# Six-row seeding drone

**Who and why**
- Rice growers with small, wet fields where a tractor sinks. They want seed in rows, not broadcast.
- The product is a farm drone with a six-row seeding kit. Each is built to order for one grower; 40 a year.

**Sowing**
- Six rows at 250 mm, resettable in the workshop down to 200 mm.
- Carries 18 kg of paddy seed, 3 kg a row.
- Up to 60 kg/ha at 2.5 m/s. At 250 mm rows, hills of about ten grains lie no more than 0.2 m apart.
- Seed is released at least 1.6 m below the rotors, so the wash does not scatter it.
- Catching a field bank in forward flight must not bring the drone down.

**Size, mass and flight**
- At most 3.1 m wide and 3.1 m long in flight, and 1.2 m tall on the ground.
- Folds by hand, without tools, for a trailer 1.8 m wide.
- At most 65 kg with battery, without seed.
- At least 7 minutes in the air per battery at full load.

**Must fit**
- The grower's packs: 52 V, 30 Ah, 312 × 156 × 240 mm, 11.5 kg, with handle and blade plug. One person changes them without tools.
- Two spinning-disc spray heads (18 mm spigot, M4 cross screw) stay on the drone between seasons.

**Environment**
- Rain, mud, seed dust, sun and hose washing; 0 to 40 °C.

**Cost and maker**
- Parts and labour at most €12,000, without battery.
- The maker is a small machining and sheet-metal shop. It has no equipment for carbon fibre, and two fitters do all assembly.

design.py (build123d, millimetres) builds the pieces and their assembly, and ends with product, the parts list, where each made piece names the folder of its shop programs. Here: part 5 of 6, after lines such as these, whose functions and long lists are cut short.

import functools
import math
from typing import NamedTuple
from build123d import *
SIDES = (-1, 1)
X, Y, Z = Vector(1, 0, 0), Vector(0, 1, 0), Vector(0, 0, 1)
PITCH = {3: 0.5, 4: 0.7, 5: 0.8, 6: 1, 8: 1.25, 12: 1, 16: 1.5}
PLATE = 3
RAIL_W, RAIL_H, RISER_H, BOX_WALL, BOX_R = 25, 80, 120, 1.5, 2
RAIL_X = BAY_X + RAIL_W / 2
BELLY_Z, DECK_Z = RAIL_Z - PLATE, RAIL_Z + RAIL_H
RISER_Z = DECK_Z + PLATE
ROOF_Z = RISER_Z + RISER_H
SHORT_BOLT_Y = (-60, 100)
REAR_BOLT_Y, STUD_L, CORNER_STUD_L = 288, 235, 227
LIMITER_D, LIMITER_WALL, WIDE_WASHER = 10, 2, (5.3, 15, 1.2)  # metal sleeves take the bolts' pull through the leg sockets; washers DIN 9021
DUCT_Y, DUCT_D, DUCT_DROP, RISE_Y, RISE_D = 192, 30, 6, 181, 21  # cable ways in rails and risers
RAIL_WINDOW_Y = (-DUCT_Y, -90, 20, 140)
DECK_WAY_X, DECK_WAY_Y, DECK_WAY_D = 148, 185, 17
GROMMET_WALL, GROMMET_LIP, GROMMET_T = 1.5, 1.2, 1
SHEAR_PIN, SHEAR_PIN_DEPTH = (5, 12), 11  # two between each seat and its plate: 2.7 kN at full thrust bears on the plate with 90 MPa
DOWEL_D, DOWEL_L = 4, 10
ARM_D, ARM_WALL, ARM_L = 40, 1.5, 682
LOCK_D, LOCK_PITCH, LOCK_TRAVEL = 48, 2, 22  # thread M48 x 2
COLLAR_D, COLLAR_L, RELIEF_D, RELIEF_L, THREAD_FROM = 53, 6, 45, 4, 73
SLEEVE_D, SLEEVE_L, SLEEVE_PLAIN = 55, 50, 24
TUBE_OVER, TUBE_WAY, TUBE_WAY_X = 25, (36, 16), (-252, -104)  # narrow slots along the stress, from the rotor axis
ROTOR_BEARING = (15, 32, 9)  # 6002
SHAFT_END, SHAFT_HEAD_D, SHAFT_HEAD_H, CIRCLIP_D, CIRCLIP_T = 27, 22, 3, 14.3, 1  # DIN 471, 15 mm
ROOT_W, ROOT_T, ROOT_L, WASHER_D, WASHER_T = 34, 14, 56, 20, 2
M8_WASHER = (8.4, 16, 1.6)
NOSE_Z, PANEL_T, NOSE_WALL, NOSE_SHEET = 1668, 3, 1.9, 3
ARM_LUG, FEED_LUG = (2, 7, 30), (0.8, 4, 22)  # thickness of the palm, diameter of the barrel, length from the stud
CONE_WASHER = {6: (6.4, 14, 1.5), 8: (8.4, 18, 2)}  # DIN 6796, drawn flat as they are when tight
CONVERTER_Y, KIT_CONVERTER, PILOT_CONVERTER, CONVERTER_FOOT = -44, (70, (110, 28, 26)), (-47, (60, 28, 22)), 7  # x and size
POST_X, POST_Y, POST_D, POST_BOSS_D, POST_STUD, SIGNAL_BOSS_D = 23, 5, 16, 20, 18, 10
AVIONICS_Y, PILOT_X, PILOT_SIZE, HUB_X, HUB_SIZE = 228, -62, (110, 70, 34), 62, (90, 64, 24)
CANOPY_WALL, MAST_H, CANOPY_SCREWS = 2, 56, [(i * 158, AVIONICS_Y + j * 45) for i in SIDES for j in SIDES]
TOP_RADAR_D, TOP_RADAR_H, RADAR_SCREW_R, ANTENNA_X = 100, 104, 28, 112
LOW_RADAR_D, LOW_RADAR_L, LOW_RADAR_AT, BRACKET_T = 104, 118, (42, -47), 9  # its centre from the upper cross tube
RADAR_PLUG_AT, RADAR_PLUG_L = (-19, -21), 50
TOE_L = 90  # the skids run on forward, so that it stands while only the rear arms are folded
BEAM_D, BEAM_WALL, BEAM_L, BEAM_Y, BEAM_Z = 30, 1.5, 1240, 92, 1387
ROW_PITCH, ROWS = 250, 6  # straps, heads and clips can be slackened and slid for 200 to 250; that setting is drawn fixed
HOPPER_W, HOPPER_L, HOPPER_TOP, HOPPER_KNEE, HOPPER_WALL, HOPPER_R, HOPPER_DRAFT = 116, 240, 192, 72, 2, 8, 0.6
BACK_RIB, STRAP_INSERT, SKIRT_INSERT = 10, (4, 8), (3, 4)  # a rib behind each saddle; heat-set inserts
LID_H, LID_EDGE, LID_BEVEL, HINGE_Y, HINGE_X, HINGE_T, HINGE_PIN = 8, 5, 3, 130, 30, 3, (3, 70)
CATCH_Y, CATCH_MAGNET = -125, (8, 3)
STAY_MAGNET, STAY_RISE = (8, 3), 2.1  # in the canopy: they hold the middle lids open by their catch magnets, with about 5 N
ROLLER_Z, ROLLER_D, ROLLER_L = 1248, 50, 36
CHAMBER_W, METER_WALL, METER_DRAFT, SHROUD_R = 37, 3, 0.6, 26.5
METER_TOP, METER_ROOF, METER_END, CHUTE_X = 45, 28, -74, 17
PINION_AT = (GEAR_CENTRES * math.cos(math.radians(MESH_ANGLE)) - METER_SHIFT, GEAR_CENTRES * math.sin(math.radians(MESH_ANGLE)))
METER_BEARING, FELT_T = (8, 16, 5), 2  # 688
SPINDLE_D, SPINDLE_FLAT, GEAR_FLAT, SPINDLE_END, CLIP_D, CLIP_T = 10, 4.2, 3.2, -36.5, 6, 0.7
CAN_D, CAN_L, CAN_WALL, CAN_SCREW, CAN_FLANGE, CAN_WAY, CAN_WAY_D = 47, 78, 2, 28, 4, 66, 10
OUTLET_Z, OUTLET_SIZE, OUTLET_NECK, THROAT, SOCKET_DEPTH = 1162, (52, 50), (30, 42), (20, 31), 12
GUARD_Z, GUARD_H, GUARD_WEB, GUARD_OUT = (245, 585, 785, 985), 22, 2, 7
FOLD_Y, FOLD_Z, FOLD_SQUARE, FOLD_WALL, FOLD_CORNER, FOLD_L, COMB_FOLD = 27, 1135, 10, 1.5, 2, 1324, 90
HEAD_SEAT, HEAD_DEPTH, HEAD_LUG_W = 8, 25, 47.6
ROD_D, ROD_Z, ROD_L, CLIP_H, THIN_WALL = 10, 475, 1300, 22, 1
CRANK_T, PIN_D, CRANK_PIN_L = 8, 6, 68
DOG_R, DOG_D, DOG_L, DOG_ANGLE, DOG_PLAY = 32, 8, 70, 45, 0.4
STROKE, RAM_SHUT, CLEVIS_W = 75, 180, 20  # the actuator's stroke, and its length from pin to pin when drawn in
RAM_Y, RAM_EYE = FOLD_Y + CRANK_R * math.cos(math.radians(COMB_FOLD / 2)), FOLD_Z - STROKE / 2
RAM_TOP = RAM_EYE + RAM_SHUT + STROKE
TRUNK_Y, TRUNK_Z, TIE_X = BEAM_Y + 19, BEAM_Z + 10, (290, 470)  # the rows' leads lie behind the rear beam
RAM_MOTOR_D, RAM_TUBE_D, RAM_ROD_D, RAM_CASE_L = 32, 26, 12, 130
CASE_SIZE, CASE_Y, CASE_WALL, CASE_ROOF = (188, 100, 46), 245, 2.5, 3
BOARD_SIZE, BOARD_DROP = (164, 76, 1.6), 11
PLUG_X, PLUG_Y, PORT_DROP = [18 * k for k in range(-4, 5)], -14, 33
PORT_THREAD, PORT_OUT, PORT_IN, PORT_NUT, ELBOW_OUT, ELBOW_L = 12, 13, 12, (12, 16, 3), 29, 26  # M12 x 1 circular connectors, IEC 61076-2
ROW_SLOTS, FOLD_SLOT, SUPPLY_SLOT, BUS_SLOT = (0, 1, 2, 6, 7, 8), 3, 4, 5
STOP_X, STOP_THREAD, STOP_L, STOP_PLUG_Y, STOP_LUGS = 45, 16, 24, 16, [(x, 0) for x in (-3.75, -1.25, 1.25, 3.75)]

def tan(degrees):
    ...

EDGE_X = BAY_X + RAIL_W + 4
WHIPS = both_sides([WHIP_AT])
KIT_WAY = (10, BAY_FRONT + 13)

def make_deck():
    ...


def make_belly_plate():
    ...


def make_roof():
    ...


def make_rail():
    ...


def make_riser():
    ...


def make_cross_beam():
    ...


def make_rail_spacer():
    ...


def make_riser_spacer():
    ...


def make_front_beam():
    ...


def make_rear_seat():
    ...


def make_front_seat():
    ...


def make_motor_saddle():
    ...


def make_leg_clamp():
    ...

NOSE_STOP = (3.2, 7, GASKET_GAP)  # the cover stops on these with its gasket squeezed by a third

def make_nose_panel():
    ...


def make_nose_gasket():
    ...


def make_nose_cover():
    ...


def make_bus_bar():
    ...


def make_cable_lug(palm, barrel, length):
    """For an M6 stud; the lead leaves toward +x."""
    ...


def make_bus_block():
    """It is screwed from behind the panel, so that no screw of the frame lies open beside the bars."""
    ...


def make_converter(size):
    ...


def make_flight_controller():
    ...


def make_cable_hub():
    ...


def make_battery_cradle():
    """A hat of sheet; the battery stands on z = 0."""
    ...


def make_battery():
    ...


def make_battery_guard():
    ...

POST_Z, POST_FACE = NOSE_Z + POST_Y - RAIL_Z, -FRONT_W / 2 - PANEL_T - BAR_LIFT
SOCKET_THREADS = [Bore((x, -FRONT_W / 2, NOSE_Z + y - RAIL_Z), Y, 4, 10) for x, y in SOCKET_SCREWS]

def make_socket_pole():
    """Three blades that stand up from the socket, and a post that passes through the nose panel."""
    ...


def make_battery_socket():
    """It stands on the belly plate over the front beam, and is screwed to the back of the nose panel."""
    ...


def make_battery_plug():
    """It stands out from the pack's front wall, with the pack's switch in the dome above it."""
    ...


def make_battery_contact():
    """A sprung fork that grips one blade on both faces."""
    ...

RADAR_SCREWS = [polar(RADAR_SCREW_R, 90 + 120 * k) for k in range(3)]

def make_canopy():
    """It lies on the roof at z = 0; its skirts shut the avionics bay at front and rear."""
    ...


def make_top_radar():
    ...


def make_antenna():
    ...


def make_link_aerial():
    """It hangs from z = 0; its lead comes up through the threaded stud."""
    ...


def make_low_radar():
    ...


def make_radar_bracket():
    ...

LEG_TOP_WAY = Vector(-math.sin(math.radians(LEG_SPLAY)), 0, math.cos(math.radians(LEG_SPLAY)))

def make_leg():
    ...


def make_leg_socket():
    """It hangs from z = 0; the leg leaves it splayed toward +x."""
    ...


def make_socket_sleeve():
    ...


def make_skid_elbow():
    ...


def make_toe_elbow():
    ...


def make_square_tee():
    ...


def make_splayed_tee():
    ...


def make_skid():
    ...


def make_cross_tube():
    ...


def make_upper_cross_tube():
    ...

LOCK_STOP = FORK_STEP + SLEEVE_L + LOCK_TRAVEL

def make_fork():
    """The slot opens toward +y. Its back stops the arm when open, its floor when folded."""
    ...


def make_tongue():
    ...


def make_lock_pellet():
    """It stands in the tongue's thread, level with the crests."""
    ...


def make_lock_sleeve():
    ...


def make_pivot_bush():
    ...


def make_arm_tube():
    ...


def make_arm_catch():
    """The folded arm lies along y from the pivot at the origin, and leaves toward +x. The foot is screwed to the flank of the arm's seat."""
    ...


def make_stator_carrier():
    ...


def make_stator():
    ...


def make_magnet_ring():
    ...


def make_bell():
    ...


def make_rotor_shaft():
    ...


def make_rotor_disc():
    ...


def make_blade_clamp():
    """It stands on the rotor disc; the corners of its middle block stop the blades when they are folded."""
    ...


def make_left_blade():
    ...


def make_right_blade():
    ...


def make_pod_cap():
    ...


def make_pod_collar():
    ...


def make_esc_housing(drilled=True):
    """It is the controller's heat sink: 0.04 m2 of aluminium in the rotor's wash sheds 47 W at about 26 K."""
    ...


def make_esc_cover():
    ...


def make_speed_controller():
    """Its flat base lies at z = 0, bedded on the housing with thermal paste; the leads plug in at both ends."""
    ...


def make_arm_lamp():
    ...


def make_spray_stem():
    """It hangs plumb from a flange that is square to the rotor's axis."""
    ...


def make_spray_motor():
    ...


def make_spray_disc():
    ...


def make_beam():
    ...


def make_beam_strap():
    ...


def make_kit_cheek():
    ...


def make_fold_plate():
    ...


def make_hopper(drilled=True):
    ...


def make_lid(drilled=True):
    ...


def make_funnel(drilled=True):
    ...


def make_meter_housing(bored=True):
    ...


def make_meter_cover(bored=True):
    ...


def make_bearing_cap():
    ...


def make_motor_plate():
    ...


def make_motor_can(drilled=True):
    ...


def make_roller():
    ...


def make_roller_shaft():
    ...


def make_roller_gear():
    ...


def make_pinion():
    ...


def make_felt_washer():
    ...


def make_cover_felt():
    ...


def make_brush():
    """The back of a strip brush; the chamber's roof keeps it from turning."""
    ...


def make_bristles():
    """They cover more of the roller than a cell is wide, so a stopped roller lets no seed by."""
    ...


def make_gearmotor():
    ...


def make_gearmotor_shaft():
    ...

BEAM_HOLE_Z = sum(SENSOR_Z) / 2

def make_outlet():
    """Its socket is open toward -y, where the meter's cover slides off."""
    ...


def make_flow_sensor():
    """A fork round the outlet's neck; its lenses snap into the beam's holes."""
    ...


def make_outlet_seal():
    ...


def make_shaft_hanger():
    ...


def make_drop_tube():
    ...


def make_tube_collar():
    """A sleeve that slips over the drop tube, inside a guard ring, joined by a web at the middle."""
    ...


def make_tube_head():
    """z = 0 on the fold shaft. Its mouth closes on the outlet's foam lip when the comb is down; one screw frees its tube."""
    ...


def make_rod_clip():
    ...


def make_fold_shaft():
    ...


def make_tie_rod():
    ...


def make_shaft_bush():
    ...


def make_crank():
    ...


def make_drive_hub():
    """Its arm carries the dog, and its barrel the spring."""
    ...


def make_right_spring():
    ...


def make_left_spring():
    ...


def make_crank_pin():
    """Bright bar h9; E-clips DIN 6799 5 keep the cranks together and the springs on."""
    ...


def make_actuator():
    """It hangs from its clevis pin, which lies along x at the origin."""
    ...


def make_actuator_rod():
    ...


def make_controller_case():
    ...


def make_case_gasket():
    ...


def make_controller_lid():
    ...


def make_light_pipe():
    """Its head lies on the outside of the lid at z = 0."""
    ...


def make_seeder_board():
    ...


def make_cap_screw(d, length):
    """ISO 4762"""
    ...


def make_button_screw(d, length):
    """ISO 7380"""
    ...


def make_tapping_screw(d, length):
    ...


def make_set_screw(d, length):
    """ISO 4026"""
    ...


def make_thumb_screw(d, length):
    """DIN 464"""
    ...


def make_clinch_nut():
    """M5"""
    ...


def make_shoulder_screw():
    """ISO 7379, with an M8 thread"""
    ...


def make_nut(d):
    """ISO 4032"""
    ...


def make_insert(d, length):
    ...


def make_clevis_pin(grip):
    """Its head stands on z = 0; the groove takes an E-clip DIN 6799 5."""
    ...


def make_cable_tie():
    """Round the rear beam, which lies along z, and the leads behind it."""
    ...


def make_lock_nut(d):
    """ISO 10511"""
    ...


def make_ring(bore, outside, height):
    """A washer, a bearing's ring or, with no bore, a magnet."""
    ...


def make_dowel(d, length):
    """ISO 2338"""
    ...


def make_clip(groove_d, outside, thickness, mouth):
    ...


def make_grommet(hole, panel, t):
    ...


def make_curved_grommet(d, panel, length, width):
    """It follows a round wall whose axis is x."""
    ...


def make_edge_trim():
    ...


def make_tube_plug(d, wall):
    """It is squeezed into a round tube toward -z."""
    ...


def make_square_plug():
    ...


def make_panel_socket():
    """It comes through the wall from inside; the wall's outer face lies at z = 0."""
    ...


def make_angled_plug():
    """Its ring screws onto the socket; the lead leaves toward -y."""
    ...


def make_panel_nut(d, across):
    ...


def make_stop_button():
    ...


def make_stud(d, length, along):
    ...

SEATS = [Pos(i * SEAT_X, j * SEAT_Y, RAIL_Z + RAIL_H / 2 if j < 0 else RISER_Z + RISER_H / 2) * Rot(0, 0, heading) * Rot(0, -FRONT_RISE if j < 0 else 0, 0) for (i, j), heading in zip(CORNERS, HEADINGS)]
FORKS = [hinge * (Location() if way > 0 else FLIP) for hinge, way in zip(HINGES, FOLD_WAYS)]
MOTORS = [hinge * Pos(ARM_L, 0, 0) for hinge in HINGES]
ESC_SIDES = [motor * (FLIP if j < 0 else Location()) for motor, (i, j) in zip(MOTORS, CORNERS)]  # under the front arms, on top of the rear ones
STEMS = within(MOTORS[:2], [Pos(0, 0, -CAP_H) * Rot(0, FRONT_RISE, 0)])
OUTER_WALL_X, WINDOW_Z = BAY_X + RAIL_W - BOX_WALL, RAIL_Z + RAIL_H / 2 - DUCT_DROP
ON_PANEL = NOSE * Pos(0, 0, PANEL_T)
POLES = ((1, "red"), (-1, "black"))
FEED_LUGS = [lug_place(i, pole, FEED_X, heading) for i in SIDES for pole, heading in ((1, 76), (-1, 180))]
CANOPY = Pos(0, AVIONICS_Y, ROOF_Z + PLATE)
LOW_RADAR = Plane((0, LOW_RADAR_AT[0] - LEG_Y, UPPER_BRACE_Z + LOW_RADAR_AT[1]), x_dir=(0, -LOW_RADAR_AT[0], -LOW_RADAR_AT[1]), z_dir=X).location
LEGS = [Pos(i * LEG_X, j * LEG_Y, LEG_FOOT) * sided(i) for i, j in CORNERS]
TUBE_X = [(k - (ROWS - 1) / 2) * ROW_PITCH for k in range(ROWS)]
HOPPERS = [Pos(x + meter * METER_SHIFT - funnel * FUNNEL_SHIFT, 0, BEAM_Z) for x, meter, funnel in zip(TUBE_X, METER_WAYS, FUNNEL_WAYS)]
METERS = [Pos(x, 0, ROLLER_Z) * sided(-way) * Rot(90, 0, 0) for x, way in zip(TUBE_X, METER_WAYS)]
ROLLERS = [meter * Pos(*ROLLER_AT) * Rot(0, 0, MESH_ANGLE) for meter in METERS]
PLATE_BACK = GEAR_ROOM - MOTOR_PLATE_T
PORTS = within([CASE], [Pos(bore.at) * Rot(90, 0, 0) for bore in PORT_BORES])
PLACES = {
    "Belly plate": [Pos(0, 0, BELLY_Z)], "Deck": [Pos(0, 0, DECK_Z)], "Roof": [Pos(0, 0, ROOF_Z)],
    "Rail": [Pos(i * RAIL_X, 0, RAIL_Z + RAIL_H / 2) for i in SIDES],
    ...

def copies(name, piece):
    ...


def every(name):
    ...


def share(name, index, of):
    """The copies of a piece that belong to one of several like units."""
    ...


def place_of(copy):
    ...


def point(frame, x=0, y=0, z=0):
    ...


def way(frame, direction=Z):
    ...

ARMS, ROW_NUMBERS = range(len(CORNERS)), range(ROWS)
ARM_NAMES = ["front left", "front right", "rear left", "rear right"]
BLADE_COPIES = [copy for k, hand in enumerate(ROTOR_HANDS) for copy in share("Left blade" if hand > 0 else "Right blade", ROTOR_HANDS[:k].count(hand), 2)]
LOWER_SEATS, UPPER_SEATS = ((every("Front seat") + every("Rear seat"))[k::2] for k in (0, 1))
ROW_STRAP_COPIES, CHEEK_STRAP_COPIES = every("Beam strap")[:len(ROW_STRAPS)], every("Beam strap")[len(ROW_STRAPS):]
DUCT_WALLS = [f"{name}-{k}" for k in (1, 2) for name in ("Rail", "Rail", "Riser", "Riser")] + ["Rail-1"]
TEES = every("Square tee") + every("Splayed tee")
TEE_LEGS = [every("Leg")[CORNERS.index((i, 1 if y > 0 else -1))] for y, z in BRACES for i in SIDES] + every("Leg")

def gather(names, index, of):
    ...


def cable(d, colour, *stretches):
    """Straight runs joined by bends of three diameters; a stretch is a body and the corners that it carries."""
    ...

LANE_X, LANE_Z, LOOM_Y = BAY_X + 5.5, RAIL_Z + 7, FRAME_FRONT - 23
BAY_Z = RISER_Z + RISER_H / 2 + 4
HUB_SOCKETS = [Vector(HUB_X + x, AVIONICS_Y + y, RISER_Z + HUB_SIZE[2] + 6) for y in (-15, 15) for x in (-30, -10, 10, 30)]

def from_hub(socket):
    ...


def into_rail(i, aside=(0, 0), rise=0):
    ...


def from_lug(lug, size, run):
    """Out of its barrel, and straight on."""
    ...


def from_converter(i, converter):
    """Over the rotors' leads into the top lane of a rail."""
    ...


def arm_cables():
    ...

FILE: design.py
def carrier_cables():
    found = arm_cables()
    for lug, (pole, colour) in zip(FEED_LUGS, 2 * POLES):
        end, corner = from_lug(lug, FEED_LUG, 8)
        top = NOSE_Z + CONVERTER_Y + KIT_CONVERTER[1][1] / 2
        on = [end + (corner - end) * ((top - end.Z) / (corner.Z - end.Z))] if pole > 0 else [corner, (corner.X, corner.Y, top)]
        found.append(cable(2.5, colour, ("frame", [end, *on])))
    found.append(cable(4, "black", ("frame", [*from_converter(-1, PILOT_CONVERTER), *reversed([*from_hub(2), *into_rail(-1, (-3, 0))])])))
    data = [point(ON_PANEL, *p) for p in ((0, POST_Y, 5), (0, POST_Y, 34), (-LANE_X, WINDOW_Z + 4.5 - NOSE_Z, 34))]
    found.append(cable(4, "grey", ("frame", [*data, *reversed([*from_hub(6), *into_rail(-1, (0, 3), 4.5)])])))
    pilot_top = RISER_Z + PILOT_SIZE[2]
    found.append(cable(6, "grey", ("frame", [(x, AVIONICS_Y, RISER_Z + 14) for x in (PILOT_X + PILOT_SIZE[0] / 2, HUB_X - HUB_SIZE[0] / 2)])))
    found.append(cable(5, "grey", ("frame", [(PILOT_X + 51, AVIONICS_Y, pilot_top), (PILOT_X + 51, AVIONICS_Y, ROOF_Z), (0, AVIONICS_Y, ROOF_Z + 30), point(CANOPY, 0, 0, MAST_H)])))
    for i, (x, y) in zip(SIDES, WHIPS):
        start, end = Vector(PILOT_X + i * 20, AVIONICS_Y + 26, pilot_top), point(CANOPY, i * ANTENNA_X, 14, CANOPY_WALL)
        found.append(cable(3, "black", ("frame", [start, start + Z * 26, (end.X, end.Y, pilot_top + 26), end])))
        under, up, level, port = DECK_Z - 20, (KIT_WAY[0] + i * 4, KIT_WAY[1] + 2), RISER_Z + 18 + 4 * i, PILOT_X + 34 - 8 * i
        found.append(cable(3, "black", ("frame", [(x, y, BELLY_Z + 6), (x, y, under), (*up, under), (*up, level), (port, up[1], level), (port, AVIONICS_Y - PILOT_SIZE[1] / 2, level)])))
    radar, lane, outside, low = point(LOW_RADAR, *RADAR_PLUG_AT, -LOW_RADAR_L / 2 - RADAR_PLUG_L), LANE_X - 2 * RAIL_X, -EDGE_X - 16, WINDOW_Z - 5
    found.append(cable(4, "black", ("frame", [*from_hub(1), *into_rail(-1, (0, -3), -5), (lane, SHORT_BOLT_Y[1] + 12, low), (lane, RAIL_WINDOW_Y[1], low), (outside, RAIL_WINDOW_Y[1], low),
                                             (outside, RAIL_WINDOW_Y[1], BELLY_Z - 25), (outside + 36, radar.Y, radar.Z + 70), (outside + 36, radar.Y, radar.Z), radar])))
    return found


def from_plug(slot, up=-1):
    """Out of its elbow, and straight on."""
    return [point(PORTS[slot], 0, up * (ELBOW_L + run), ELBOW_OUT) for run in (0, 11)]


def kit_cables():
    board, down_y = BELLY_Z - BOARD_DROP - BOARD_SIZE[2], from_plug(0)[0].Y
    found = [cable(4.5, "black", ("frame", [(x, CASE_Y + PLUG_Y, board), (x, CASE_Y + PLUG_Y, BELLY_Z - PORT_DROP), point(port, 0, 0, -PORT_IN)])) for x, port in zip(PLUG_X, PORTS)]
    supply, bus = from_plug(SUPPLY_SLOT, 1)[0], (KIT_WAY[0], KIT_WAY[1] - 3)
    found.append(cable(6, "black", ("frame", [*from_converter(1, KIT_CONVERTER), into_rail(1)[-1], (DECK_WAY_X + 8, down_y + 6, WINDOW_Z), (supply.X, supply.Y, WINDOW_Z), supply])))
    found.append(cable(4.5, "grey", ("frame", [*from_plug(BUS_SLOT, 1), (*bus, DECK_Z - 20), (*bus, BAY_Z + 8), HUB_SOCKETS[5] + Z * 28, HUB_SOCKETS[5]])))
    for r, slot in enumerate(ROW_SLOTS):
        i, rank = (-1 if r < ROWS / 2 else 1), min(r, ROWS - 1 - r)
        middle, under, level = HOPPERS[r].position.X, ROLLER_Z + METER_TOP, TRUNK_Z + 5 * (rank == 0)
        side, motor = (point(METERS[r], x, PINION_AT[1] + 1.2, PLATE_BACK - CAN_WAY) for x in (35, PINION_AT[0] + 16))
        drop = HOPPERS[ROWS // 2 - (i < 0)].position.X + i * 6 * (2 - rank)
        beam = [(drop, TRUNK_Y, level), (middle, TRUNK_Y, level)] if rank < 2 else [(middle, TRUNK_Y, TRUNK_Z + 20)]
        across = [(side.X, TRUNK_Y, under)] if side.Y < 0 else []
        found.append(cable(4.5, "black", ("frame", [*from_plug(slot), (drop, down_y, BEAM_Z + HOPPER_TOP - 25), *beam, (middle, TRUNK_Y, under), *across, (side.X, side.Y, under), side, motor])))
        sensor_y = OUTLET_Z + BEAM_HOLE_Z - ROLLER_Z
        lead = [(PINION_AT[0] + 16, PINION_AT[1] - 2.3, PLATE_BACK - CAN_WAY), (25, PINION_AT[1] - 2.3, PLATE_BACK - CAN_WAY), (20, -40, -62), (6, sensor_y, -48), (6, sensor_y, -OUTLET_NECK[1] / 2 - 6)]
        found.append(cable(2.5, "black", ("frame", [point(METERS[r], *p) for p in lead])))
    found.append(cable(4.5, "black", ("frame", [from_plug(FOLD_SLOT)[0], (PLUG_X[FOLD_SLOT], down_y, RAM_TOP - 30), (0, down_y - 37, RAM_TOP - 30)]),
                       ("actuator", [(0, RAM_Y + RAM_MOTOR_D / 2, RAM_TOP - 30)])))
    for x, y in STOP_LUGS:
        lug = point(PLACES["Stop button"][0], x, y, -STOP_L)
        found.append(cable(1.5, "red", ("frame", [lug, (lug.X, CASE_Y + STOP_PLUG_Y, lug.Z), (lug.X, CASE_Y + STOP_PLUG_Y, board)])))
    return found


# ================================================================ order of assembly
def put(what, towards=None, travel=60, frame=Location()):
    step = {"put": [what] if isinstance(what, str) else list(what)}
    return [step if towards is None else {**step, "from": way(frame, towards), "travel": travel}]


def one_by_one(what, towards, travel=60, frame=Location()):
    return [step for copy in what for step in put(copy, towards, travel, frame)]


def fit(what, travel=None, towards=Z):
    """Copies that go in along an axis of their own, as screws, nuts and pins do."""
    steps = {}
    for copy in every(what) if isinstance(what, str) else what:
        steps.setdefault(tuple(way(place_of(copy), towards)), []).append(copy)
    return [{"put": group, "from": heading, "travel": travel or 25} for heading, group in steps.items()]


def fit_round_corner(what, lift, aside):
    """Nuts that are brought in from the side before they are run on."""
    return [{"put": [copy], "path": [way(place_of(copy)) * lift, aside(place_of(copy))]} for copy in what]


def group(name, *steps):
    return [{"group": name, "steps": [step for some in steps for step in some]}]


def frame_steps():
    pins = every("Shear pin")
    steps = group("deck", put("Deck-1"), fit("Deck grommet", 10), fit("Battery nut", 10))
    for box in every("Rail") + every("Riser"):
        grommets = [grommet for grommet, wall in zip(every("Duct grommet"), DUCT_WALLS) if wall == box]
        steps += group(box.lower(), put(box), *[put(grommet, X * math.copysign(1, place_of(grommet).position.X - place_of(box).position.X), 10) for grommet in grommets])
    steps += [*put("Belly plate-1"), *put("@rail-1", Z, 90), *put("@rail-2", Z, 90), *put(every("Cross beam"), Z, 90), *put("Front beam-1", -Z), *put(every("Rail spacer"), Z, 90)]
    for arms in ((0, 1), (2, 3)):
        for k in arms:
            steps += [*put(LOWER_SEATS[k], Z, 90), *fit([f"Seat dowel-{k + 1}"]), *put(f"Fork-{k + 1}", Z, 90, SEATS[k]), *put(UPPER_SEATS[k], Z, 90, SEATS[k])]
        if 0 in arms:
            steps += [*put("@deck", Z), *fit(pins[:8], 15, -Z), *fit("Front seat screw", 70), *fit("Frame bolt", 100), *fit("Front beam bolt", 70), *fit("Frame nut", 35),
                      *put(["Flight controller-1", "Cable hub-1"], Z), *fit("Unit screw"),
                      *put("@riser-1", Z, 130), *put("@riser-2", Z, 130), *put(every("Riser spacer"), Z, 130)]
    return [*steps, *put("Roof-1", Z), *fit(pins[8:], 15, -Z), *fit("Rear seat screw", 90), *fit(every("Rear stud") + every("Corner stud"), STUD_L), *fit("Roof nut"), *fit(every("Rear nut")[:2]),
            *[step for k in ARMS for step in put(f"Arm catch-{k + 1}", Y, 30, FORKS[k])], *fit("Catch screw", 15),
            *group("mast", put("Canopy-1"), fit("Stay magnet", 10, -Z), put(["Top radar-1", *every("Antenna")], Z), fit("Mast screw")), *put("@mast", Z, 140), *fit("Canopy screw"),
            *fit("Link aerial", 15, -Z), *put("Battery cradle-1", Z, 200)]


def nose_steps():
    steps = group("nose", put("Nose panel-1"), fit("Edge trim"), fit("Bus block"), fit("Block screw"), put(["Battery socket-1", *every("Socket pole")], Y), fit("Socket screw"))
    steps += [*put("@nose", -Y), *fit("Panel screw"), *fit(["Converter-1", "Avionics converter-1"]), *fit("Converter screw")]
    for n, bar in enumerate(every("Bus bar")):
        steps += [*group(bar.lower(), put(bar), fit(share("Bar stud", n, 2), 20, -Z)), *put(f"@{bar.lower()}", -Y)]
    return [*steps, *fit("Bar screw"), *fit("Post washer"), *fit("Post nut"), *fit(every("Cable lug") + every("Feed lug")), *fit("Terminal washer"), *fit("Terminal nut"),
            *fit("Nose gasket", 40), *fit("Nose spacer"), *put("Nose cover-1", -Y, 80), *fit("Nose screw")]


def controller_steps():
    sockets = [{"put": [socket], "path": [Y * (PORT_OUT + CASE_WALL + 2), Z * -40]} for socket in gather(["Lead socket", "Actuator socket", "Supply socket", "Bus socket"], 0, 1)]
    return [*put("Controller case-1", -Z), *fit("Case screw"), *sockets, *fit("Socket nut"), *put("Seeder board-1", -Z), *fit("Board screw"), *put("Button nut-1", -Z), *fit("Stop button", 35),
            *put("Case gasket-1", -Z), *put("Controller lid-1", -Z), *fit("Case lid screw"), *fit("Light pipe", 40, -Z)]


def landing_steps():
    screws, elbows = dict(zip(TEES, every("Tee screw"))), every("Toe elbow") + every("Skid elbow")
    steps = []
    for k, leg in enumerate(every("Leg")):
        square = sorted((tee for tee, own in zip(TEES[:-4], TEE_LEGS) if own == leg), key=lambda tee: -place_of(tee).position.Z)
        steps += group(f"leg {k + 1}", put(leg), one_by_one(square, -Z, 300), fit([TEES[k - 4]], 150), fit([screws[tee] for tee in (*square, TEES[k - 4])]),
                       put(f"Leg socket-{k + 1}", LEG_TOP_WAY, 60, LEGS[k]), fit([f"Leg bolt-{k + 1}"], 45), fit([f"Leg nut-{k + 1}"]), put(elbows[k], -Z), fit([f"Elbow screw-{k + 1}"], TOE_L))
    steps += group("terrain radar", put("Low radar-1"), put("Radar bracket-1", -X), put("Radar bracket-2", X), fit("Radar screw"), put("Upper cross tube-1", X, 300), fit("Bracket screw"))
    steps += group("front legs", put("@leg 1"), put(["Cross tube-1", "Cross tube-2"], X), put("@terrain radar", X), put("@leg 2", X))
    steps += group("rear legs", put("@leg 3"), put(["Cross tube-3", "Upper cross tube-2"], X), put("@leg 4", X))
    steps += group("landing gear", put("@front legs"), put(every("Skid"), Y), put("@rear legs", Y))
    return [*steps, *put("@landing gear", -Z, 150), *fit("Front leg bolt", 120), *fit("Socket sleeve", 25, X), *fit("Socket washer"), *fit("Front leg nut"),
            *fit(every("Rear nut")[2:]), *fit("Toe plug")]


def arm_steps(k):
    def own(name):
        return share(name, k, 4)

    motor, esc, name = MOTORS[k], ESC_SIDES[k], ARM_NAMES[k]
    bearings, saddles = list(zip(own("Rotor bearing outer"), own("Rotor bearing inner"))), own("Motor saddle")
    steps = group(f"{name} bell", put(own("Bell")), put(own("Magnet ring"), -Z, 40, motor), put(own("Rotor shaft"), Z, 70, motor))
    steps += group(f"{name} motor", put(own("Stator carrier")), put(bearings[0], -Z, 30, motor), put(bearings[1], Z, 30, motor), put(own("Stator"), Z, 40, motor),
                   put(f"@{name} bell", Z, 70, motor), put(own("Circlip"), -Z, 20, motor))
    steps += group(f"{name} controller", put(own("ESC housing")), put(own("Speed controller"), -Z, 70, esc), fit(own("ESC screw")), fit(own("Arm lamp"), towards=X))
    steps += group(f"{name} lower saddle", put(saddles[0]), fit(own("Saddle dowel")))
    if k < 2:
        spray = gather(["Spray motor", "Spray disc"], k, 2)
        under = [*put(f"Spray stem-{k + 1}", -Z, 40, motor), *fit(share("Stem screw", k, 2)), *put(spray, -Z, 120, STEMS[k]), *fit([f"Spray screw-{k + 1}"])]
    else:
        under = fit(share("Cap screw", k - 2, 2))
    steps += group(f"{name} arm", put(own("Tongue")), fit(own("Lock pellet"), 10, Y), put(own("Lock sleeve"), -X, 130, motor), put(own("Arm tube"), X, 80, motor),
                   fit(own("Root bolt"), 60), fit(own("Root nut")), fit(own("Tube grommet"), 15),
                   put(f"@{name} lower saddle", -Z, 40, motor), put(saddles[1], Z, 40, motor), put(f"@{name} motor", Z, 40, motor), fit(own("Saddle screw"), 70),
                   put(own("Pod collar"), Z, 100, motor), put(own("Pod cap"), -Z, 50, motor), fit(own("Pod screw")), under,
                   put(f"@{name} controller", Z, 40, esc), put(own("ESC cover"), -Z, 40, esc), fit(own("Housing screw")))
    return [*steps, *put(f"@{name} arm", X, 120, motor), *fit(own("Pivot bush")), *fit(own("Pivot screw"))]


def propeller_steps(k):
    washers, frame = share("Blade washer", k, 4), MOTORS[k]
    return [*put(f"Rotor disc-{k + 1}", Z, 30, frame), *fit(washers[::2]), *fit(BLADE_COPIES[2 * k:2 * k + 2]), *fit(washers[1::2]), *put(f"Blade clamp-{k + 1}", Z, 40, frame),
            *fit(share("Hub screw", k, 4), 40), *fit(share("Blade bolt", k, 4), 50), *fit_round_corner(gather(["Nut washer", "Blade nut"], k, 4), 14, lambda place: way(place, X) * 60)]


def row_steps(r):
    def own(name):
        return share(name, r, ROWS)

    meter, n = METERS[r], r + 1
    bearings, felts, magnets = list(zip(own("Meter bearing outer"), own("Meter bearing inner"))), own("Felt washer") + own("Cover felt"), own("Catch magnet")
    steps = group(f"cover {n}", put(own("Meter cover")), put(bearings[1], -Z, 20, meter), put(felts[1], -Z, 20, meter), put(own("Brush") + own("Bristles"), -Z, 20, meter),
                  fit(own("Brush screw")), fit(own("Bearing cap")), fit(own("Bearing cap screw")))
    steps += group(f"drive {n}", put(own("Motor plate")), fit(own("Plate dowel"), 15), put(own("Gearmotor") + own("Gearmotor shaft"), -Z, 30, meter), fit(own("Gearmotor screw")), put(own("Pinion"), Z, 20, meter),
                   put(own("Motor can"), -Z, 90, meter), fit(own("Can screw")), fit(own("Can grommet"), 10))
    steps += group(f"meter {n}", put(own("Meter housing")), put(bearings[0], Z, 50, meter), put(felts[0], Z, 50, meter), put(own("Roller shaft"), Z, 70, meter), put(own("Roller"), Z, 50, meter),
                   put(own("Roller gear"), -Z, 20, meter), [{"put": own("Gear clip"), "path": [way(ROLLERS[r], -X) * 10, way(meter, -Z) * 20]}],
                   put(f"@cover {n}", Z, 50, meter), put(f"@drive {n}", -Z, 30, meter), fit(own("Tie screw"), 75),
                   put(own("Outlet"), -Z, 30), fit(own("Outlet screw")), fit(own("Flow sensor"), 40, -Y), put(own("Outlet seal"), -Z, 20))
    steps += group(f"lid {n}", put(own("Lid")), put(magnets[1], -Z, 15))
    steps += group(f"hopper {n}", put(own("Hopper")), fit(own("Skirt insert"), 10))
    steps += group(f"row {n}", put(own("Funnel")), fit(own("Strap insert"), 15), put(f"@meter {n}", -Z, 30), fit(own("Neck screw")), put(f"@hopper {n}", Z, 50), fit(own("Skirt screw")),
                   put(magnets[0], Z, 15), put(f"@lid {n}", Z, 30), fit(own("Lid pin"), 80))
    return steps


def drop_steps(r):
    collars = share("Tube collar", r, ROWS)
    rings = [*collars[:0:-1], f"Rod clip-{r + 1}", collars[0]]
    return group(f"drop tube {r + 1}", put(f"Drop tube-{r + 1}"), *[put(ring, -Z, place_of(ring).position.Z + GUARD_H) for ring in rings])


def comb_steps():
    """The bare shaft passes only the three middle bushes; all else slides on from its ends, and the tubes go in last from below."""
    bushes, clips, head_screws = every("Shaft bush"), every("Pin clip"), every("Head screw")
    steps = [*put(bushes[4], -X, 20), *put(["Actuator-1", "Actuator rod-1"], Y, 40), *fit("Clevis pin", 30), *fit(bushes[2:4], 20), *put("Crank-1", -X, 20), *put("Crank-2", X, 20),
             *fit("Crank pin", CRANK_PIN_L), *fit(clips[::2], 15, -X), *group("shaft", put("Fold shaft-1"), fit("Shaft plug")), *put("@shaft", X, FOLD_L / 2 + 30)]
    for n, (i, spring) in enumerate(zip(SIDES, ("Left spring-1", "Right spring-1")), 1):
        steps += [*group(f"hub {n}", put(f"Drive hub-{n}"), fit([f"Dog pin-{n}"], DOG_L)), *put(f"@hub {n}", X * i, FOLD_L / 2), *fit([f"Crank screw-{n}"], 15), *put(spring, X * i, FOLD_L / 2)]
    for r in sorted(ROW_NUMBERS, key=lambda r: abs(TUBE_X[r])):
        steps += put(f"Tube head-{r + 1}", X * math.copysign(1, TUBE_X[r]), FOLD_L / 2 + HEAD_LUG_W - abs(TUBE_X[r]))
    steps += [*fit(clips[1::2], 15, -X), *fit(bushes[:2], 25), *put("Shaft hanger-1", -X, 30), *put("Shaft hanger-2", X, 30), *fit("Hanger screw"), *fit(head_screws[::2])]
    steps += [step for r in ROW_NUMBERS for step in put(f"@drop tube {r + 1}", -Z, 40)]
    return [*steps, *fit(head_screws[1::2]), *group("tie rod", put("Tie rod-1"), fit("Rod plug")), *put("@tie rod", X, ROD_L + 20), *fit("Clip screw")]


def kit_steps():
    clamps = every("Leg clamp")
    steps = [step for r in ROW_NUMBERS for step in row_steps(r) + drop_steps(r)]
    steps += group("kit", put("Beam-1"), *[put(f"@row {r + 1}", Y, 260) for r in ROW_NUMBERS], put("Beam-2", Y), fit(ROW_STRAP_COPIES, 40, Y), fit("Row strap screw"),
                   put([*every("Kit cheek"), "Fold plate-1"], -Z, 200), fit(CHEEK_STRAP_COPIES, 40, Y), fit("Cheek strap screw"))
    steps += [*fit(clamps[::2], 30, -Z), *put("@kit", X, 1000), *fit(clamps[1::2], 30, -Z), *fit("Cheek screw", 55), *fit("Clamp screw", 50),
              *fit_round_corner(every("Clamp nut"), 10, lambda place: X * math.copysign(500, place.position.X))]
    return [*steps, *comb_steps(), *fit("Beam plug"), *fit(gather(["Lead plug", "Actuator plug", "Supply plug", "Bus plug"], 0, 1), 12), {"put": every("Cable tie"), "in_place": "tied"}]


def order():
    """Screws in tapped metal are set with thread-locker and the frame's M5 bolts drawn to 5 N m. The comb hangs down, so the kit is fitted on trestles."""
    return [*frame_steps(), *nose_steps(), *controller_steps(), *landing_steps(), *[step for k in ARMS for step in arm_steps(k)], *kit_steps(),
            *[step for k in ARMS for step in propeller_steps(k)], *put(gather(["Battery", "Battery guard", "Battery plug", "Battery contact"], 0, 1), Z, 260), *fit("Battery screw")]


def show():
    def flying(turns, rollers, stroke):
        return {**{f"{arm} rotor": 360 * turns for arm in ARM_NAMES}, **{f"roller {r + 1}": 360 * rollers for r in ROW_NUMBERS}, "actuator stroke": stroke}

    return [{"move": flying(3, 2, 0), "seconds": 2, "steady": True}, {"move": flying(6, 2, STROKE), "seconds": 2, "steady": True},
            {"move": flying(9, 2, 0), "seconds": 2, "steady": True}, {"move": flying(11, 3, 0), "seconds": 1.3, "steady": True}]


# ================================================================ materials and bought units
ALLOY, STRONG, SHEET, BENT, PROFILE = "aluminium 6061-T6", "aluminium 7075-T6", "aluminium 6061-T6", "aluminium 5052-H32", "aluminium 6063-T6"
PRINT, NYLON, ACETAL, CAST, SPRING = "PA12", "PA6-GF30", "acetal (POM)", "aluminium A356", "stainless spring steel 301"
BLACK, CHARCOAL, ANODISED, GUNMETAL, BLACKENED = "#1d1e1f plastic", "#2b2c2e plastic", "#232426 anodised", "#47494c anodised", "blackened steel"
BATTERY_NAME = "smart lithium battery 14S 52 V 30 Ah, 400 A peak, with handle, blade plug, switch with inhibit input, protection, thermistors and CAN"
ROTOR_MOTOR_NAME = "frameless outer-rotor motor, stator 111 x 20, 28 magnets, 52 V, 70 A, 105 A peak, 50 rpm/V"
GEARMOTOR_NAME = "geared DC motor 37 mm with centre shaft, 12 V, 70:1, 150 rpm free, 0.7 N m at 1.55 A and 110 rpm, with Hall encoder"
ACTUATOR_NAME = "linear actuator 12 V 2.5 A, 500 N, stroke 75 mm, 15 mm/s, self-locking lead screw, with bushed eyes, potentiometer and end switches"
SPRAY_NAME = "spray disc motor 12 V 20 W, brushless, with its driver and valve"
SOCKET_NAME = "blade socket 60 V 400 A for the battery: three blades a pole, M8 posts, two guide pins, four signal pins, gasket"
BRUSH_NAME = "nylon strip brush 37 long, back 9 x 9, soft bristles 11 long"


def made(folder, material, finish, *threads):
    return {"folder": folder, "material": material, "finish": finish, **({"threads": list(threads)} if threads else {})}


def standard(name, finish="stainless steel"):
    return {"bought": name, "finish": finish}


def spring_clip(name):
    return {"bought": name, "grams": 1, "finish": BLACKENED, "flexible": True}


def rubber(name, grams):
    return {"bought": name, "material": "EPDM rubber", "grams": grams, "finish": "black rubber"}


def unit(name, grams, finish, *threads):
    return {"bought": name, "grams": grams, "finish": finish, **({"threads": list(threads)} if threads else {})}


def port_socket(kind):
    return unit(f"M12 panel socket IP67, {kind}, with its lead and plug for the board", 14, "nickel", thread(PORT_THREAD, (0, 0, 0), Z, PORT_OUT, male=True))


def port_plug(kind):
    return unit(f"M12 angled plug IP67, {kind}", 16, BLACK, thread(PORT_THREAD, (0, 0, 6), Z, PORT_OUT - 6))


def thread(d, start, along, length, male=False):
    return {"male": male, "d": d, "pitch": PITCH.get(d, LOCK_PITCH), "from": start, "to": Vector(start) + along * length}


if __name__ == "__main__":
    assembly = Compound(children=[
        *copies("Belly plate", make_belly_plate()),  # Belly plate
        *copies("Deck", make_deck()),  # Deck
        *copies("Roof", make_roof()),  # Roof
        *copies("Rail", make_rail()),  # Rail
        *copies("Riser", make_riser()),  # Riser
        *copies("Cross beam", make_cross_beam()),  # Cross beam
        *copies("Front beam", make_front_beam()),  # Front beam
        *copies("Front seat", make_front_seat()),  # Front seat
        *copies("Rear seat", make_rear_seat()),  # Rear seat
        *copies("Seat dowel", make_dowel(DOWEL_D, DOWEL_L)),  # Seat dowel
        *copies("Shear pin", make_dowel(*SHEAR_PIN)),  # Shear pin
        *copies("Front seat screw", make_cap_screw(5, 60)),  # Front seat screw
        *copies("Rear seat screw", make_cap_screw(5, 80)),  # Rear seat screw
        *copies("Arm catch", make_arm_catch()),  # Arm catch
        *copies("Catch screw", make_button_screw(4, 12)),  # Catch screw
        *copies("Frame bolt", make_cap_screw(5, 95)),  # Frame bolt
        *copies("Frame nut", make_lock_nut(5)),  # Frame nut
        *copies("Front beam bolt", make_cap_screw(5, 12)),  # Front beam bolt
        *copies("Deck grommet", make_grommet(DECK_WAY_D, PLATE, 2 * GROMMET_T)),  # Deck grommet
        *copies("Duct grommet", make_grommet(DUCT_D, BOX_WALL, GROMMET_T)),  # Duct grommet
        *copies("Front leg bolt", make_cap_screw(5, 110)),  # Front leg bolt

        *copies("Front leg nut", make_lock_nut(5)),  # Front leg nut
        *copies("Socket washer", make_ring(*WIDE_WASHER)),  # Socket washer
        *copies("Socket sleeve", make_socket_sleeve()),  # Socket sleeve
        *copies("Rail spacer", make_rail_spacer()),  # Rail spacer
        *copies("Riser spacer", make_riser_spacer()),  # Riser spacer
        *copies("Rear stud", make_stud(5, STUD_L, -Z)),  # Rear stud
        *copies("Corner stud", make_stud(5, CORNER_STUD_L, -Z)),  # Corner stud
        *copies("Roof nut", make_lock_nut(5)),  # Roof nut
        *copies("Rear nut", make_lock_nut(5)),  # Rear nut
        *copies("Nose panel", make_nose_panel()),  # Nose panel
        *copies("Edge trim", make_edge_trim()),  # Edge trim
        *copies("Nose gasket", make_nose_gasket()),  # Nose gasket
        *copies("Nose spacer", make_ring(*NOSE_STOP)),  # Nose spacer
        *copies("Nose cover", make_nose_cover()),  # Nose cover
        *copies("Panel screw", make_tapping_screw(4.2, 9.5)),  # Panel screw
        *copies("Bus block", make_bus_block()),  # Bus block
        *copies("Block screw", make_tapping_screw(4.2, 13)),  # Block screw
        *copies("Bus bar", make_bus_bar()),  # Bus bar
        *copies("Bar screw", make_tapping_screw(3.5, 13)),  # Bar screw
        *copies("Bar stud", make_stud(6, 16, Z)),  # Bar stud
        *copies("Post washer", make_ring(*CONE_WASHER[8])),  # Post washer
        *copies("Post nut", make_nut(8)),  # Post nut
        *copies("Cable lug", make_cable_lug(*ARM_LUG)),  # Cable lug
        *copies("Feed lug", make_cable_lug(*FEED_LUG)),  # Feed lug
        *copies("Terminal washer", make_ring(*CONE_WASHER[6])),  # Terminal washer
        *copies("Terminal nut", make_nut(6)),  # Terminal nut
        *copies("Converter", make_converter(KIT_CONVERTER[1])),  # Converter
        *copies("Avionics converter", make_converter(PILOT_CONVERTER[1])),  # Avionics converter
        *copies("Converter screw", make_button_screw(3, 6)),  # Converter screw
        *copies("Nose screw", make_button_screw(3, 8)),  # Nose screw
        *copies("Unit screw", make_button_screw(3, 6)),  # Unit screw
        *copies("Flight controller", make_flight_controller()),  # Flight controller
        *copies("Cable hub", make_cable_hub()),  # Cable hub
        *copies("Link aerial", make_link_aerial()),  # Link aerial
        *copies("Battery cradle", make_battery_cradle()),  # Battery cradle
        *copies("Battery", make_battery()),  # Battery
        *copies("Battery guard", make_battery_guard()),  # Battery guard
        *copies("Battery plug", make_battery_plug()),  # Battery plug
        *copies("Battery contact", make_battery_contact()),  # Battery contact
        *copies("Battery screw", make_thumb_screw(5, 20)),  # Battery screw
        *copies("Battery nut", make_clinch_nut()),  # Battery nut
        *copies("Battery socket", make_battery_socket()),  # Battery socket
        *copies("Socket screw", make_button_screw(4, 10)),  # Socket screw
        *copies("Socket pole", make_socket_pole()),  # Socket pole
        *copies("Canopy", make_canopy()),  # Canopy
        *copies("Stay magnet", make_ring(0, *STAY_MAGNET)),  # Stay magnet
        *copies("Canopy screw", make_button_screw(3, 5)),  # Canopy screw
        *copies("Top radar", make_top_radar()),  # Top radar
        *copies("Antenna", make_antenna()),  # Antenna
        *copies("Mast screw", make_button_screw(4, 10)),  # Mast screw
        *copies("Low radar", make_low_radar()),  # Low radar
        *copies("Radar bracket", make_radar_bracket()),  # Radar bracket
        *copies("Radar screw", make_button_screw(4, 16)),  # Radar screw
        *copies("Bracket screw", make_tapping_screw(3.5, 13)),  # Bracket screw
        *copies("Leg", make_leg()),  # Leg
        *copies("Leg socket", make_leg_socket()),  # Leg socket
        *copies("Skid elbow", make_skid_elbow()),  # Skid elbow
        *copies("Toe elbow", make_toe_elbow()),  # Toe elbow
        *copies("Toe plug", make_tube_plug(BEAM_D, BEAM_WALL)),  # Toe plug
        *copies("Skid", make_skid()),  # Skid
        *copies("Leg bolt", make_cap_screw(4, 40)),  # Leg bolt
        *copies("Leg nut", make_lock_nut(4)),  # Leg nut
        *copies("Elbow screw", make_tapping_screw(4.2, 9.5)),  # Elbow screw
        *copies("Square tee", make_square_tee()),  # Square tee
        *copies("Splayed tee", make_splayed_tee()),  # Splayed tee
        *copies("Tee screw", make_tapping_screw(3.5, 13)),  # Tee screw
        *copies("Cross tube", make_cross_tube()),  # Cross tube
        *copies("Upper cross tube", make_upper_cross_tube()),  # Upper cross tube
        *copies("Leg clamp", make_leg_clamp()),  # Leg clamp
        *copies("Cheek screw", make_cap_screw(4, 45)),  # Cheek screw
        *copies("Clamp screw", make_cap_screw(4, 40)),  # Clamp screw
        *copies("Clamp nut", make_lock_nut(4)),  # Clamp nut
        *copies("Fork", make_fork()),  # Fork
        *copies("Tongue", make_tongue()),  # Tongue
        *copies("Lock pellet", make_lock_pellet()),  # Lock pellet
        *copies("Lock sleeve", make_lock_sleeve()),  # Lock sleeve
        *copies("Pivot bush", make_pivot_bush()),  # Pivot bush
        *copies("Pivot screw", make_button_screw(5, 18)),  # Pivot screw
        *copies("Arm tube", make_arm_tube()),  # Arm tube
        *copies("Root bolt", make_cap_screw(5, 55)),  # Root bolt
        *copies("Root nut", make_lock_nut(5)),  # Root nut
        *copies("Tube grommet", make_curved_grommet(ARM_D, ARM_WALL, *TUBE_WAY)),  # Tube grommet
        *copies("Motor saddle", make_motor_saddle()),  # Motor saddle
        *copies("Saddle dowel", make_dowel(DOWEL_D, DOWEL_L)),  # Saddle dowel
        *copies("Saddle screw", make_cap_screw(5, 60)),  # Saddle screw
        *copies("Stator carrier", make_stator_carrier()),  # Stator carrier
        *copies("Stator", make_stator()),  # Stator
        *copies("Rotor bearing outer", make_ring(21, *ROTOR_BEARING[1:])),  # Rotor bearing outer
        *copies("Rotor bearing inner", make_ring(ROTOR_BEARING[0], 20.4, ROTOR_BEARING[2])),  # Rotor bearing inner
        *copies("Bell", make_bell()),  # Bell
        *copies("Magnet ring", make_magnet_ring()),  # Magnet ring
        *copies("Rotor shaft", make_rotor_shaft()),  # Rotor shaft
        *copies("Circlip", make_clip(CIRCLIP_D, 19.5, CIRCLIP_T, 3)),  # Circlip
        *copies("Rotor disc", make_rotor_disc()),  # Rotor disc
        *copies("Blade clamp", make_blade_clamp()),  # Blade clamp
        *copies("Hub screw", make_cap_screw(5, 16)),  # Hub screw
        *copies("Left blade", make_left_blade()),  # Left blade
        *copies("Right blade", make_right_blade()),  # Right blade
        *copies("Blade washer", make_ring(10.5, WASHER_D, WASHER_T)),  # Blade washer
        *copies("Blade bolt", make_shoulder_screw()),  # Blade bolt
        *copies("Nut washer", make_ring(*M8_WASHER)),  # Nut washer
        *copies("Blade nut", make_lock_nut(8)),  # Blade nut
        *copies("Pod cap", make_pod_cap()),  # Pod cap
        *copies("Pod collar", make_pod_collar()),  # Pod collar
        *copies("Pod screw", make_tapping_screw(2.9, 13)),  # Pod screw
        *copies("Cap screw", make_button_screw(4, 20)),  # Cap screw
        *copies("Stem screw", make_button_screw(4, 22)),  # Stem screw
        *copies("ESC housing", make_esc_housing()),  # ESC housing
        *copies("ESC cover", make_esc_cover()),  # ESC cover
        *copies("Speed controller", make_speed_controller()),  # Speed controller
        *copies("ESC screw", make_button_screw(3, 8)),  # ESC screw
        *copies("Housing screw", make_button_screw(4, 12)),  # Housing screw
        *copies("Arm lamp", make_arm_lamp()),  # Arm lamp
        *copies("Spray stem", make_spray_stem()),  # Spray stem
        *copies("Spray motor", make_spray_motor()),  # Spray motor
        *copies("Spray disc", make_spray_disc()),  # Spray disc
        *copies("Spray screw", make_button_screw(4, 16)),  # Spray screw
        *copies("Beam", make_beam()),  # Beam
        *copies("Kit cheek", make_kit_cheek()),  # Kit cheek
        *copies("Fold plate", make_fold_plate()),  # Fold plate
        *copies("Beam plug", make_tube_plug(BEAM_D, BEAM_WALL)),  # Beam plug
        *copies("Beam strap", make_beam_strap()),  # Beam strap
        *copies("Row strap screw", make_cap_screw(4, 12)),  # Row strap screw
        *copies("Cheek strap screw", make_cap_screw(4, 14)),  # Cheek strap screw
        *copies("Hopper", make_hopper()),  # Hopper
        *copies("Funnel", make_funnel()),  # Funnel
        *copies("Skirt screw", make_button_screw(3, 6)),  # Skirt screw
        *copies("Skirt insert", make_insert(*SKIRT_INSERT)),  # Skirt insert
        *copies("Strap insert", make_insert(*STRAP_INSERT)),  # Strap insert
        *copies("Cable tie", make_cable_tie()),  # Cable tie
        *copies("Lid", make_lid()),  # Lid
        *copies("Lid pin", make_dowel(*HINGE_PIN)),  # Lid pin
        *copies("Catch magnet", make_ring(0, *CATCH_MAGNET)),  # Catch magnet
        *copies("Meter housing", make_meter_housing()),  # Meter housing
        *copies("Meter cover", make_meter_cover()),  # Meter cover
        *copies("Brush", make_brush()),  # Brush
        *copies("Bristles", make_bristles()),  # Bristles
        *copies("Bearing cap", make_bearing_cap()),  # Bearing cap
        *copies("Bearing cap screw", make_tapping_screw(2.9, 9.5)),  # Bearing cap screw
        *copies("Motor plate", make_motor_plate()),  # Motor plate
        *copies("Plate dowel", make_dowel(DOWEL_D, DOWEL_L)),  # Plate dowel
        *copies("Tie screw", make_cap_screw(4, 65)),  # Tie screw
        *copies("Brush screw", make_tapping_screw(2.9, 9.5)),  # Brush screw
        *copies("Neck screw", make_tapping_screw(2.9, 9.5)),  # Neck screw
        *copies("Outlet screw", make_tapping_screw(2.9, 9.5)),  # Outlet screw
        *copies("Roller", make_roller()),  # Roller
        *copies("Roller shaft", make_roller_shaft()),  # Roller shaft
        *copies("Roller gear", make_roller_gear()),  # Roller gear
        *copies("Gear clip", make_clip(CLIP_D, 12, CLIP_T, 5.2)),  # Gear clip
        *copies("Meter bearing outer", make_ring(11, *METER_BEARING[1:])),  # Meter bearing outer
        *copies("Meter bearing inner", make_ring(METER_BEARING[0], 10.6, METER_BEARING[2])),  # Meter bearing inner
        *copies("Felt washer", make_felt_washer()),  # Felt washer
        *copies("Cover felt", make_cover_felt()),  # Cover felt
        *copies("Gearmotor", make_gearmotor()),  # Gearmotor
        *copies("Gearmotor shaft", make_gearmotor_shaft()),  # Gearmotor shaft
        *copies("Pinion", make_pinion()),  # Pinion
        *copies("Gearmotor screw", make_button_screw(3, 8)),  # Gearmotor screw
        *copies("Motor can", make_motor_can()),  # Motor can
        *copies("Can grommet", make_curved_grommet(CAN_D - 2 * CAN_WAY * tan(METER_DRAFT), CAN_WALL, CAN_WAY_D, CAN_WAY_D)),  # Can grommet
        *copies("Can screw", make_button_screw(3, 8)),  # Can screw
        *copies("Outlet", make_outlet()),  # Outlet
        *copies("Outlet seal", make_outlet_seal()),  # Outlet seal
        *copies("Flow sensor", make_flow_sensor()),  # Flow sensor
        *copies("Shaft hanger", make_shaft_hanger()),  # Shaft hanger
        *copies("Hanger screw", make_tapping_screw(2.9, 9.5)),  # Hanger screw
        *copies("Drop tube", make_drop_tube()),  # Drop tube
        *copies("Tube collar", make_tube_collar()),  # Tube collar
        *copies("Tube head", make_tube_head()),  # Tube head
        *copies("Head screw", make_tapping_screw(3.5, 13)),  # Head screw
        *copies("Rod clip", make_rod_clip()),  # Rod clip
        *copies("Clip screw", make_tapping_screw(3.5, 13)),  # Clip screw
        *copies("Fold shaft", make_fold_shaft()),  # Fold shaft
        *copies("Tie rod", make_tie_rod()),  # Tie rod
        *copies("Shaft plug", make_square_plug()),  # Shaft plug
        *copies("Rod plug", make_tube_plug(ROD_D, THIN_WALL)),  # Rod plug
        *copies("Shaft bush", make_shaft_bush()),  # Shaft bush
        *copies("Crank", make_crank()),  # Crank
        *copies("Drive hub", make_drive_hub()),  # Drive hub
        *copies("Dog pin", make_dowel(DOG_D, DOG_L)),  # Dog pin
        *copies("Left spring", make_left_spring()),  # Left spring
        *copies("Right spring", make_right_spring()),  # Right spring
        *copies("Crank screw", make_set_screw(5, 8)),  # Crank screw
        *copies("Crank pin", make_crank_pin()),  # Crank pin
        *copies("Clevis pin", make_clevis_pin(CLEVIS_W)),  # Clevis pin
        *copies("Pin clip", make_clip(5, 11, CLIP_T, 4.2)),  # Pin clip
        *copies("Actuator", make_actuator()),  # Actuator
        *copies("Actuator rod", make_actuator_rod()),  # Actuator rod
        *copies("Controller case", make_controller_case()),  # Controller case
        *copies("Case screw", make_button_screw(3, 6)),  # Case screw
        *copies("Seeder board", make_seeder_board()),  # Seeder board
        *copies("Board screw", make_tapping_screw(2.9, 9.5)),  # Board screw
        *copies("Case gasket", make_case_gasket()),  # Case gasket
        *copies("Controller lid", make_controller_lid()),  # Controller lid
        *copies("Case lid screw", make_tapping_screw(2.9, 9.5)),  # Case lid screw
        *copies("Light pipe", make_light_pipe()),  # Light pipe
        *copies("Lead socket", make_panel_socket()),  # Lead socket
        *copies("Lead plug", make_angled_plug()),  # Lead plug
        *copies("Actuator socket", make_panel_socket()),  # Actuator socket
        *copies("Actuator plug", make_angled_plug()),  # Actuator plug
        *copies("Supply socket", make_panel_socket()),  # Supply socket
        *copies("Supply plug", make_angled_plug()),  # Supply plug
        *copies("Bus socket", make_panel_socket()),  # Bus socket
        *copies("Bus plug", make_angled_plug()),  # Bus plug
        *copies("Socket nut", make_ring(*PORT_NUT)),  # Socket nut
        *copies("Stop button", make_stop_button()),  # Stop button
        *copies("Button nut", make_panel_nut(STOP_THREAD, 19)),  # Button nut
    ])

    product = {
        "name": "Six-row seeding drone",
        "yearly": 40,
        "pieces": {
            "Belly plate": made("belly_plate", SHEET, ANODISED),
            "Deck": made("deck", SHEET, ANODISED),
            "Roof": made("roof", SHEET, ANODISED),
            "Rail": made("rail", PROFILE, ANODISED),
            "Riser": made("riser", PROFILE, ANODISED),
            "Cross beam": made("cross_beam", PROFILE, ANODISED),
            "Front beam": made("front_beam", PROFILE, ANODISED),
            "Front seat": made("front_seat", ALLOY, ANODISED),
            "Rear seat": made("rear_seat", ALLOY, ANODISED),
            "Seat dowel": standard("ISO2338 4x10"),
            "Shear pin": standard("ISO2338 5x12"),
            "Front seat screw": standard("ISO4762 M5x60"),
            "Rear seat screw": standard("ISO4762 M5x80"),
            "Arm catch": made("arm_catch", PRINT, BLACK),
            "Catch screw": standard("ISO7380 M4x12", BLACKENED),
            "Frame bolt": standard("ISO4762 M5x95"),
            "Frame nut": standard("ISO10511 M5"),
            "Front beam bolt": standard("ISO4762 M5x12"),
            "Deck grommet": rubber("cable grommet, hole 17, panel 3", 1),
            "Duct grommet": rubber("cable grommet, hole 30, panel 1.5", 1),
            "Front leg bolt": standard("ISO4762 M5x110"),
            "Front leg nut": standard("ISO10511 M5"),
            "Socket washer": unit("DIN 9021 washer 5.3 x 15 x 1.2, stainless steel", 1.5, "stainless steel"),
            "Socket sleeve": made("socket_sleeve", ALLOY, "aluminium"),
            "Rail spacer": made("rail_spacer", ALLOY, "aluminium"),
            "Riser spacer": made("riser_spacer", ALLOY, "aluminium"),
            "Rear stud": standard(f"ROD M5x{STUD_L}"),
            "Corner stud": standard(f"ROD M5x{CORNER_STUD_L}"),
            "Roof nut": standard("ISO10511 M5"),
            "Rear nut": standard("ISO10511 M5"),
            "Nose panel": made("nose_panel", SHEET, ANODISED),
            "Edge trim": rubber("oval cable bush 18 x 40, panel 3", 1),
            "Nose gasket": made("nose_gasket", "foam", "black foam"),
            "Nose spacer": {**unit("nylon spacer 3.2 x 7 x 2", 0.1, "black plastic"), "material": "nylon PA6"},
            "Nose cover": made("nose_cover", "ABS", "#6b6d70 plastic"),
            "Panel screw": standard("TAPPING 4.2x9.5"),
            "Bus block": made("bus_block", PRINT, BLACK),
            "Block screw": standard("TAPPING 4.2x13"),
            "Bus bar": made("bus_bar", "copper", "tin"),
            "Bar screw": standard("TAPPING 3.5x13"),
            "Bar stud": standard("STUD M6x16"),
            "Post washer": unit("DIN 6796 conical spring washer 8, stainless steel", 3, "stainless steel"),
            "Post nut": standard("ISO4032 M8"),
            "Cable lug": unit("tinned copper tube lug 10 mm2 for M6, crimped and sleeved", 6, "tin"),
            "Feed lug": unit("insulated ring terminal 1.5 mm2 for M6, crimped", 1.2, "tin"),
            "Terminal washer": unit("DIN 6796 conical spring washer 6, stainless steel", 1.4, "stainless steel"),
            "Terminal nut": standard("ISO4032 M6"),
            "Converter": unit("DC-DC converter 52 V to 12 V 20 A, sealed, with input fuse 10 A", 170, "aluminium"),
            "Avionics converter": unit("DC-DC converter 52 V to 12 V 5 A, sealed, with input fuse 3 A", 70, "aluminium"),
            "Converter screw": standard("ISO7380 M3x6"),
            "Nose screw": standard("ISO7380 M3x8", BLACKENED),
            "Unit screw": standard("ISO7380 M3x6"),
            "Flight controller": unit("flight controller 12 V 8 W with IMU, RTK receiver, radio link and CAN", 330, "aluminium"),
            "Cable hub": unit("cable hub 12 V 5 A with eight keyed, fused CAN and power sockets, and diodes between its supplies", 130, BLACK),
            "Link aerial": unit("whip aerial 2.4 GHz for the control link, M6 stud, with coaxial lead", 20, BLACK, thread(6, (0, 0, 0), Z, 6, male=True)),
            "Battery cradle": made("battery_cradle", BENT, ANODISED),
            "Battery": unit(BATTERY_NAME, 11200, "#c9cacc plastic"),
            "Battery guard": unit(BATTERY_NAME, 100, CHARCOAL),
            "Battery plug": unit(BATTERY_NAME, 70, BLACK),
            "Battery contact": {**unit(BATTERY_NAME, 5, "copper"), "flexible": True},
            "Battery screw": unit("DIN 464 thumb screw M5 x 20 with nylon locking patch", 16, BLACKENED, thread(5, (0, 0, 0), -Z, 20, male=True)),
            "Battery nut": standard("CLINCH M5"),
            "Battery socket": unit(SOCKET_NAME, 80, BLACK, *[thread(4, bore.at, Y, bore.depth) for bore in SOCKET_THREADS]),
            "Socket screw": standard("ISO7380 M4x10"),
            "Socket pole": unit(SOCKET_NAME, 105, "copper", thread(8, (0, POST_FACE, POST_Z), -Y, POST_STUD, male=True)),
            "Canopy": made("canopy", PRINT, CHARCOAL),
            "Stay magnet": standard("MAGNET 8x3"),
            "Canopy screw": standard("ISO7380 M3x5"),
            "Top radar": unit("scanning obstacle radar 12 V 12 W", 430, "aluminium", *[thread(4, (x, y, 0), Z, 10) for x, y in RADAR_SCREWS]),
            "Antenna": unit("RTK satellite antenna 5 V", 35, BLACK, thread(4, (0, 0, 0), Z, 10)),
            "Mast screw": standard("ISO7380 M4x10"),
            "Low radar": unit("terrain radar 12 V 10 W", 450, "aluminium", *[thread(4, (x, 0, k * LOW_RADAR_L / 2), -Z * k, 10) for x in (0, 30) for k in SIDES]),
            "Radar bracket": made("radar_bracket", PRINT, CHARCOAL),
            "Radar screw": standard("ISO7380 M4x16"),
            "Bracket screw": standard("TAPPING 3.5x13"),
            "Leg": made("leg", "aluminium 6061-T4", GUNMETAL),
            "Leg socket": made("leg_socket", PRINT, BLACK),
            "Skid elbow": made("skid_elbow", PRINT, BLACK),
            "Toe elbow": made("toe_elbow", PRINT, BLACK),
            "Toe plug": rubber("tube plug for 30 x 1.5", 5),
            "Skid": made("skid", ALLOY, ANODISED),
            "Leg bolt": standard("ISO4762 M4x40"),
            "Leg nut": standard("ISO10511 M4"),
            "Elbow screw": standard("TAPPING 4.2x9.5"),
            "Square tee": made("square_tee", PRINT, BLACK),
            "Splayed tee": made("splayed_tee", PRINT, BLACK),
            "Tee screw": standard("TAPPING 3.5x13"),
            "Cross tube": made("cross_tube", ALLOY, ANODISED),
            "Upper cross tube": made("upper_cross_tube", ALLOY, ANODISED),
            "Leg clamp": made("leg_clamp", ALLOY, GUNMETAL),
            "Cheek screw": standard("ISO4762 M4x45"),
            "Clamp screw": standard("ISO4762 M4x40"),
            "Clamp nut": standard("ISO10511 M4"),
            "Fork": made("fork", STRONG, ANODISED),
            "Tongue": made("tongue", STRONG, ANODISED, thread(LOCK_D, (THREAD_FROM, 0, 0), X, LOCK_STOP - RELIEF_L - THREAD_FROM, male=True)),
            "Lock pellet": unit("nylon thread-locking pellet 4 x 4", 0.1, "white plastic"),
            "Lock sleeve": made("lock_sleeve", ALLOY, ANODISED, thread(LOCK_D, (SLEEVE_PLAIN, 0, 0), X, SLEEVE_L - SLEEVE_PLAIN)),
            "Pivot bush": made("pivot_bush", "phosphor bronze", "bronze"),
            "Pivot screw": standard("ISO7380 M5x18"),
            "Arm tube": made("arm_tube", ALLOY, ANODISED),
            "Root bolt": standard("ISO4762 M5x55", BLACKENED),
            "Root nut": standard("ISO10511 M5", BLACKENED),
            "Tube grommet": rubber("oval cable grommet, hole 36 x 16, panel 1.5", 1),
            "Motor saddle": made("motor_saddle", ALLOY, ANODISED),
            "Saddle dowel": standard("ISO2338 4x10"),
            "Saddle screw": standard("ISO4762 M5x60"),
            "Stator carrier": made("stator_carrier", ALLOY, "aluminium"),
            "Stator": unit(ROTOR_MOTOR_NAME, 720, "copper"),
            "Rotor bearing outer": standard("BEARING 6002"),
            "Rotor bearing inner": standard("BEARING 6002"),
            "Bell": made("bell", ALLOY, "aluminium"),
            "Magnet ring": unit(ROTOR_MOTOR_NAME, 280, "zinc steel"),
            "Rotor shaft": made("rotor_shaft", "stainless steel 303", "stainless steel"),
            "Circlip": spring_clip("DIN 471 circlip 15 x 1"),
            "Rotor disc": made("rotor_disc", SHEET, GUNMETAL),
            "Blade clamp": made("blade_clamp", STRONG, GUNMETAL),
            "Hub screw": standard("ISO4762 M5x16"),
            "Left blade": unit("folding propeller blade 48 x 17.5 inch, carbon-filled nylon, anticlockwise", 200, CHARCOAL),
            "Right blade": unit("folding propeller blade 48 x 17.5 inch, carbon-filled nylon, clockwise", 200, CHARCOAL),
            "Blade washer": standard("NYLON M10", "black plastic"),
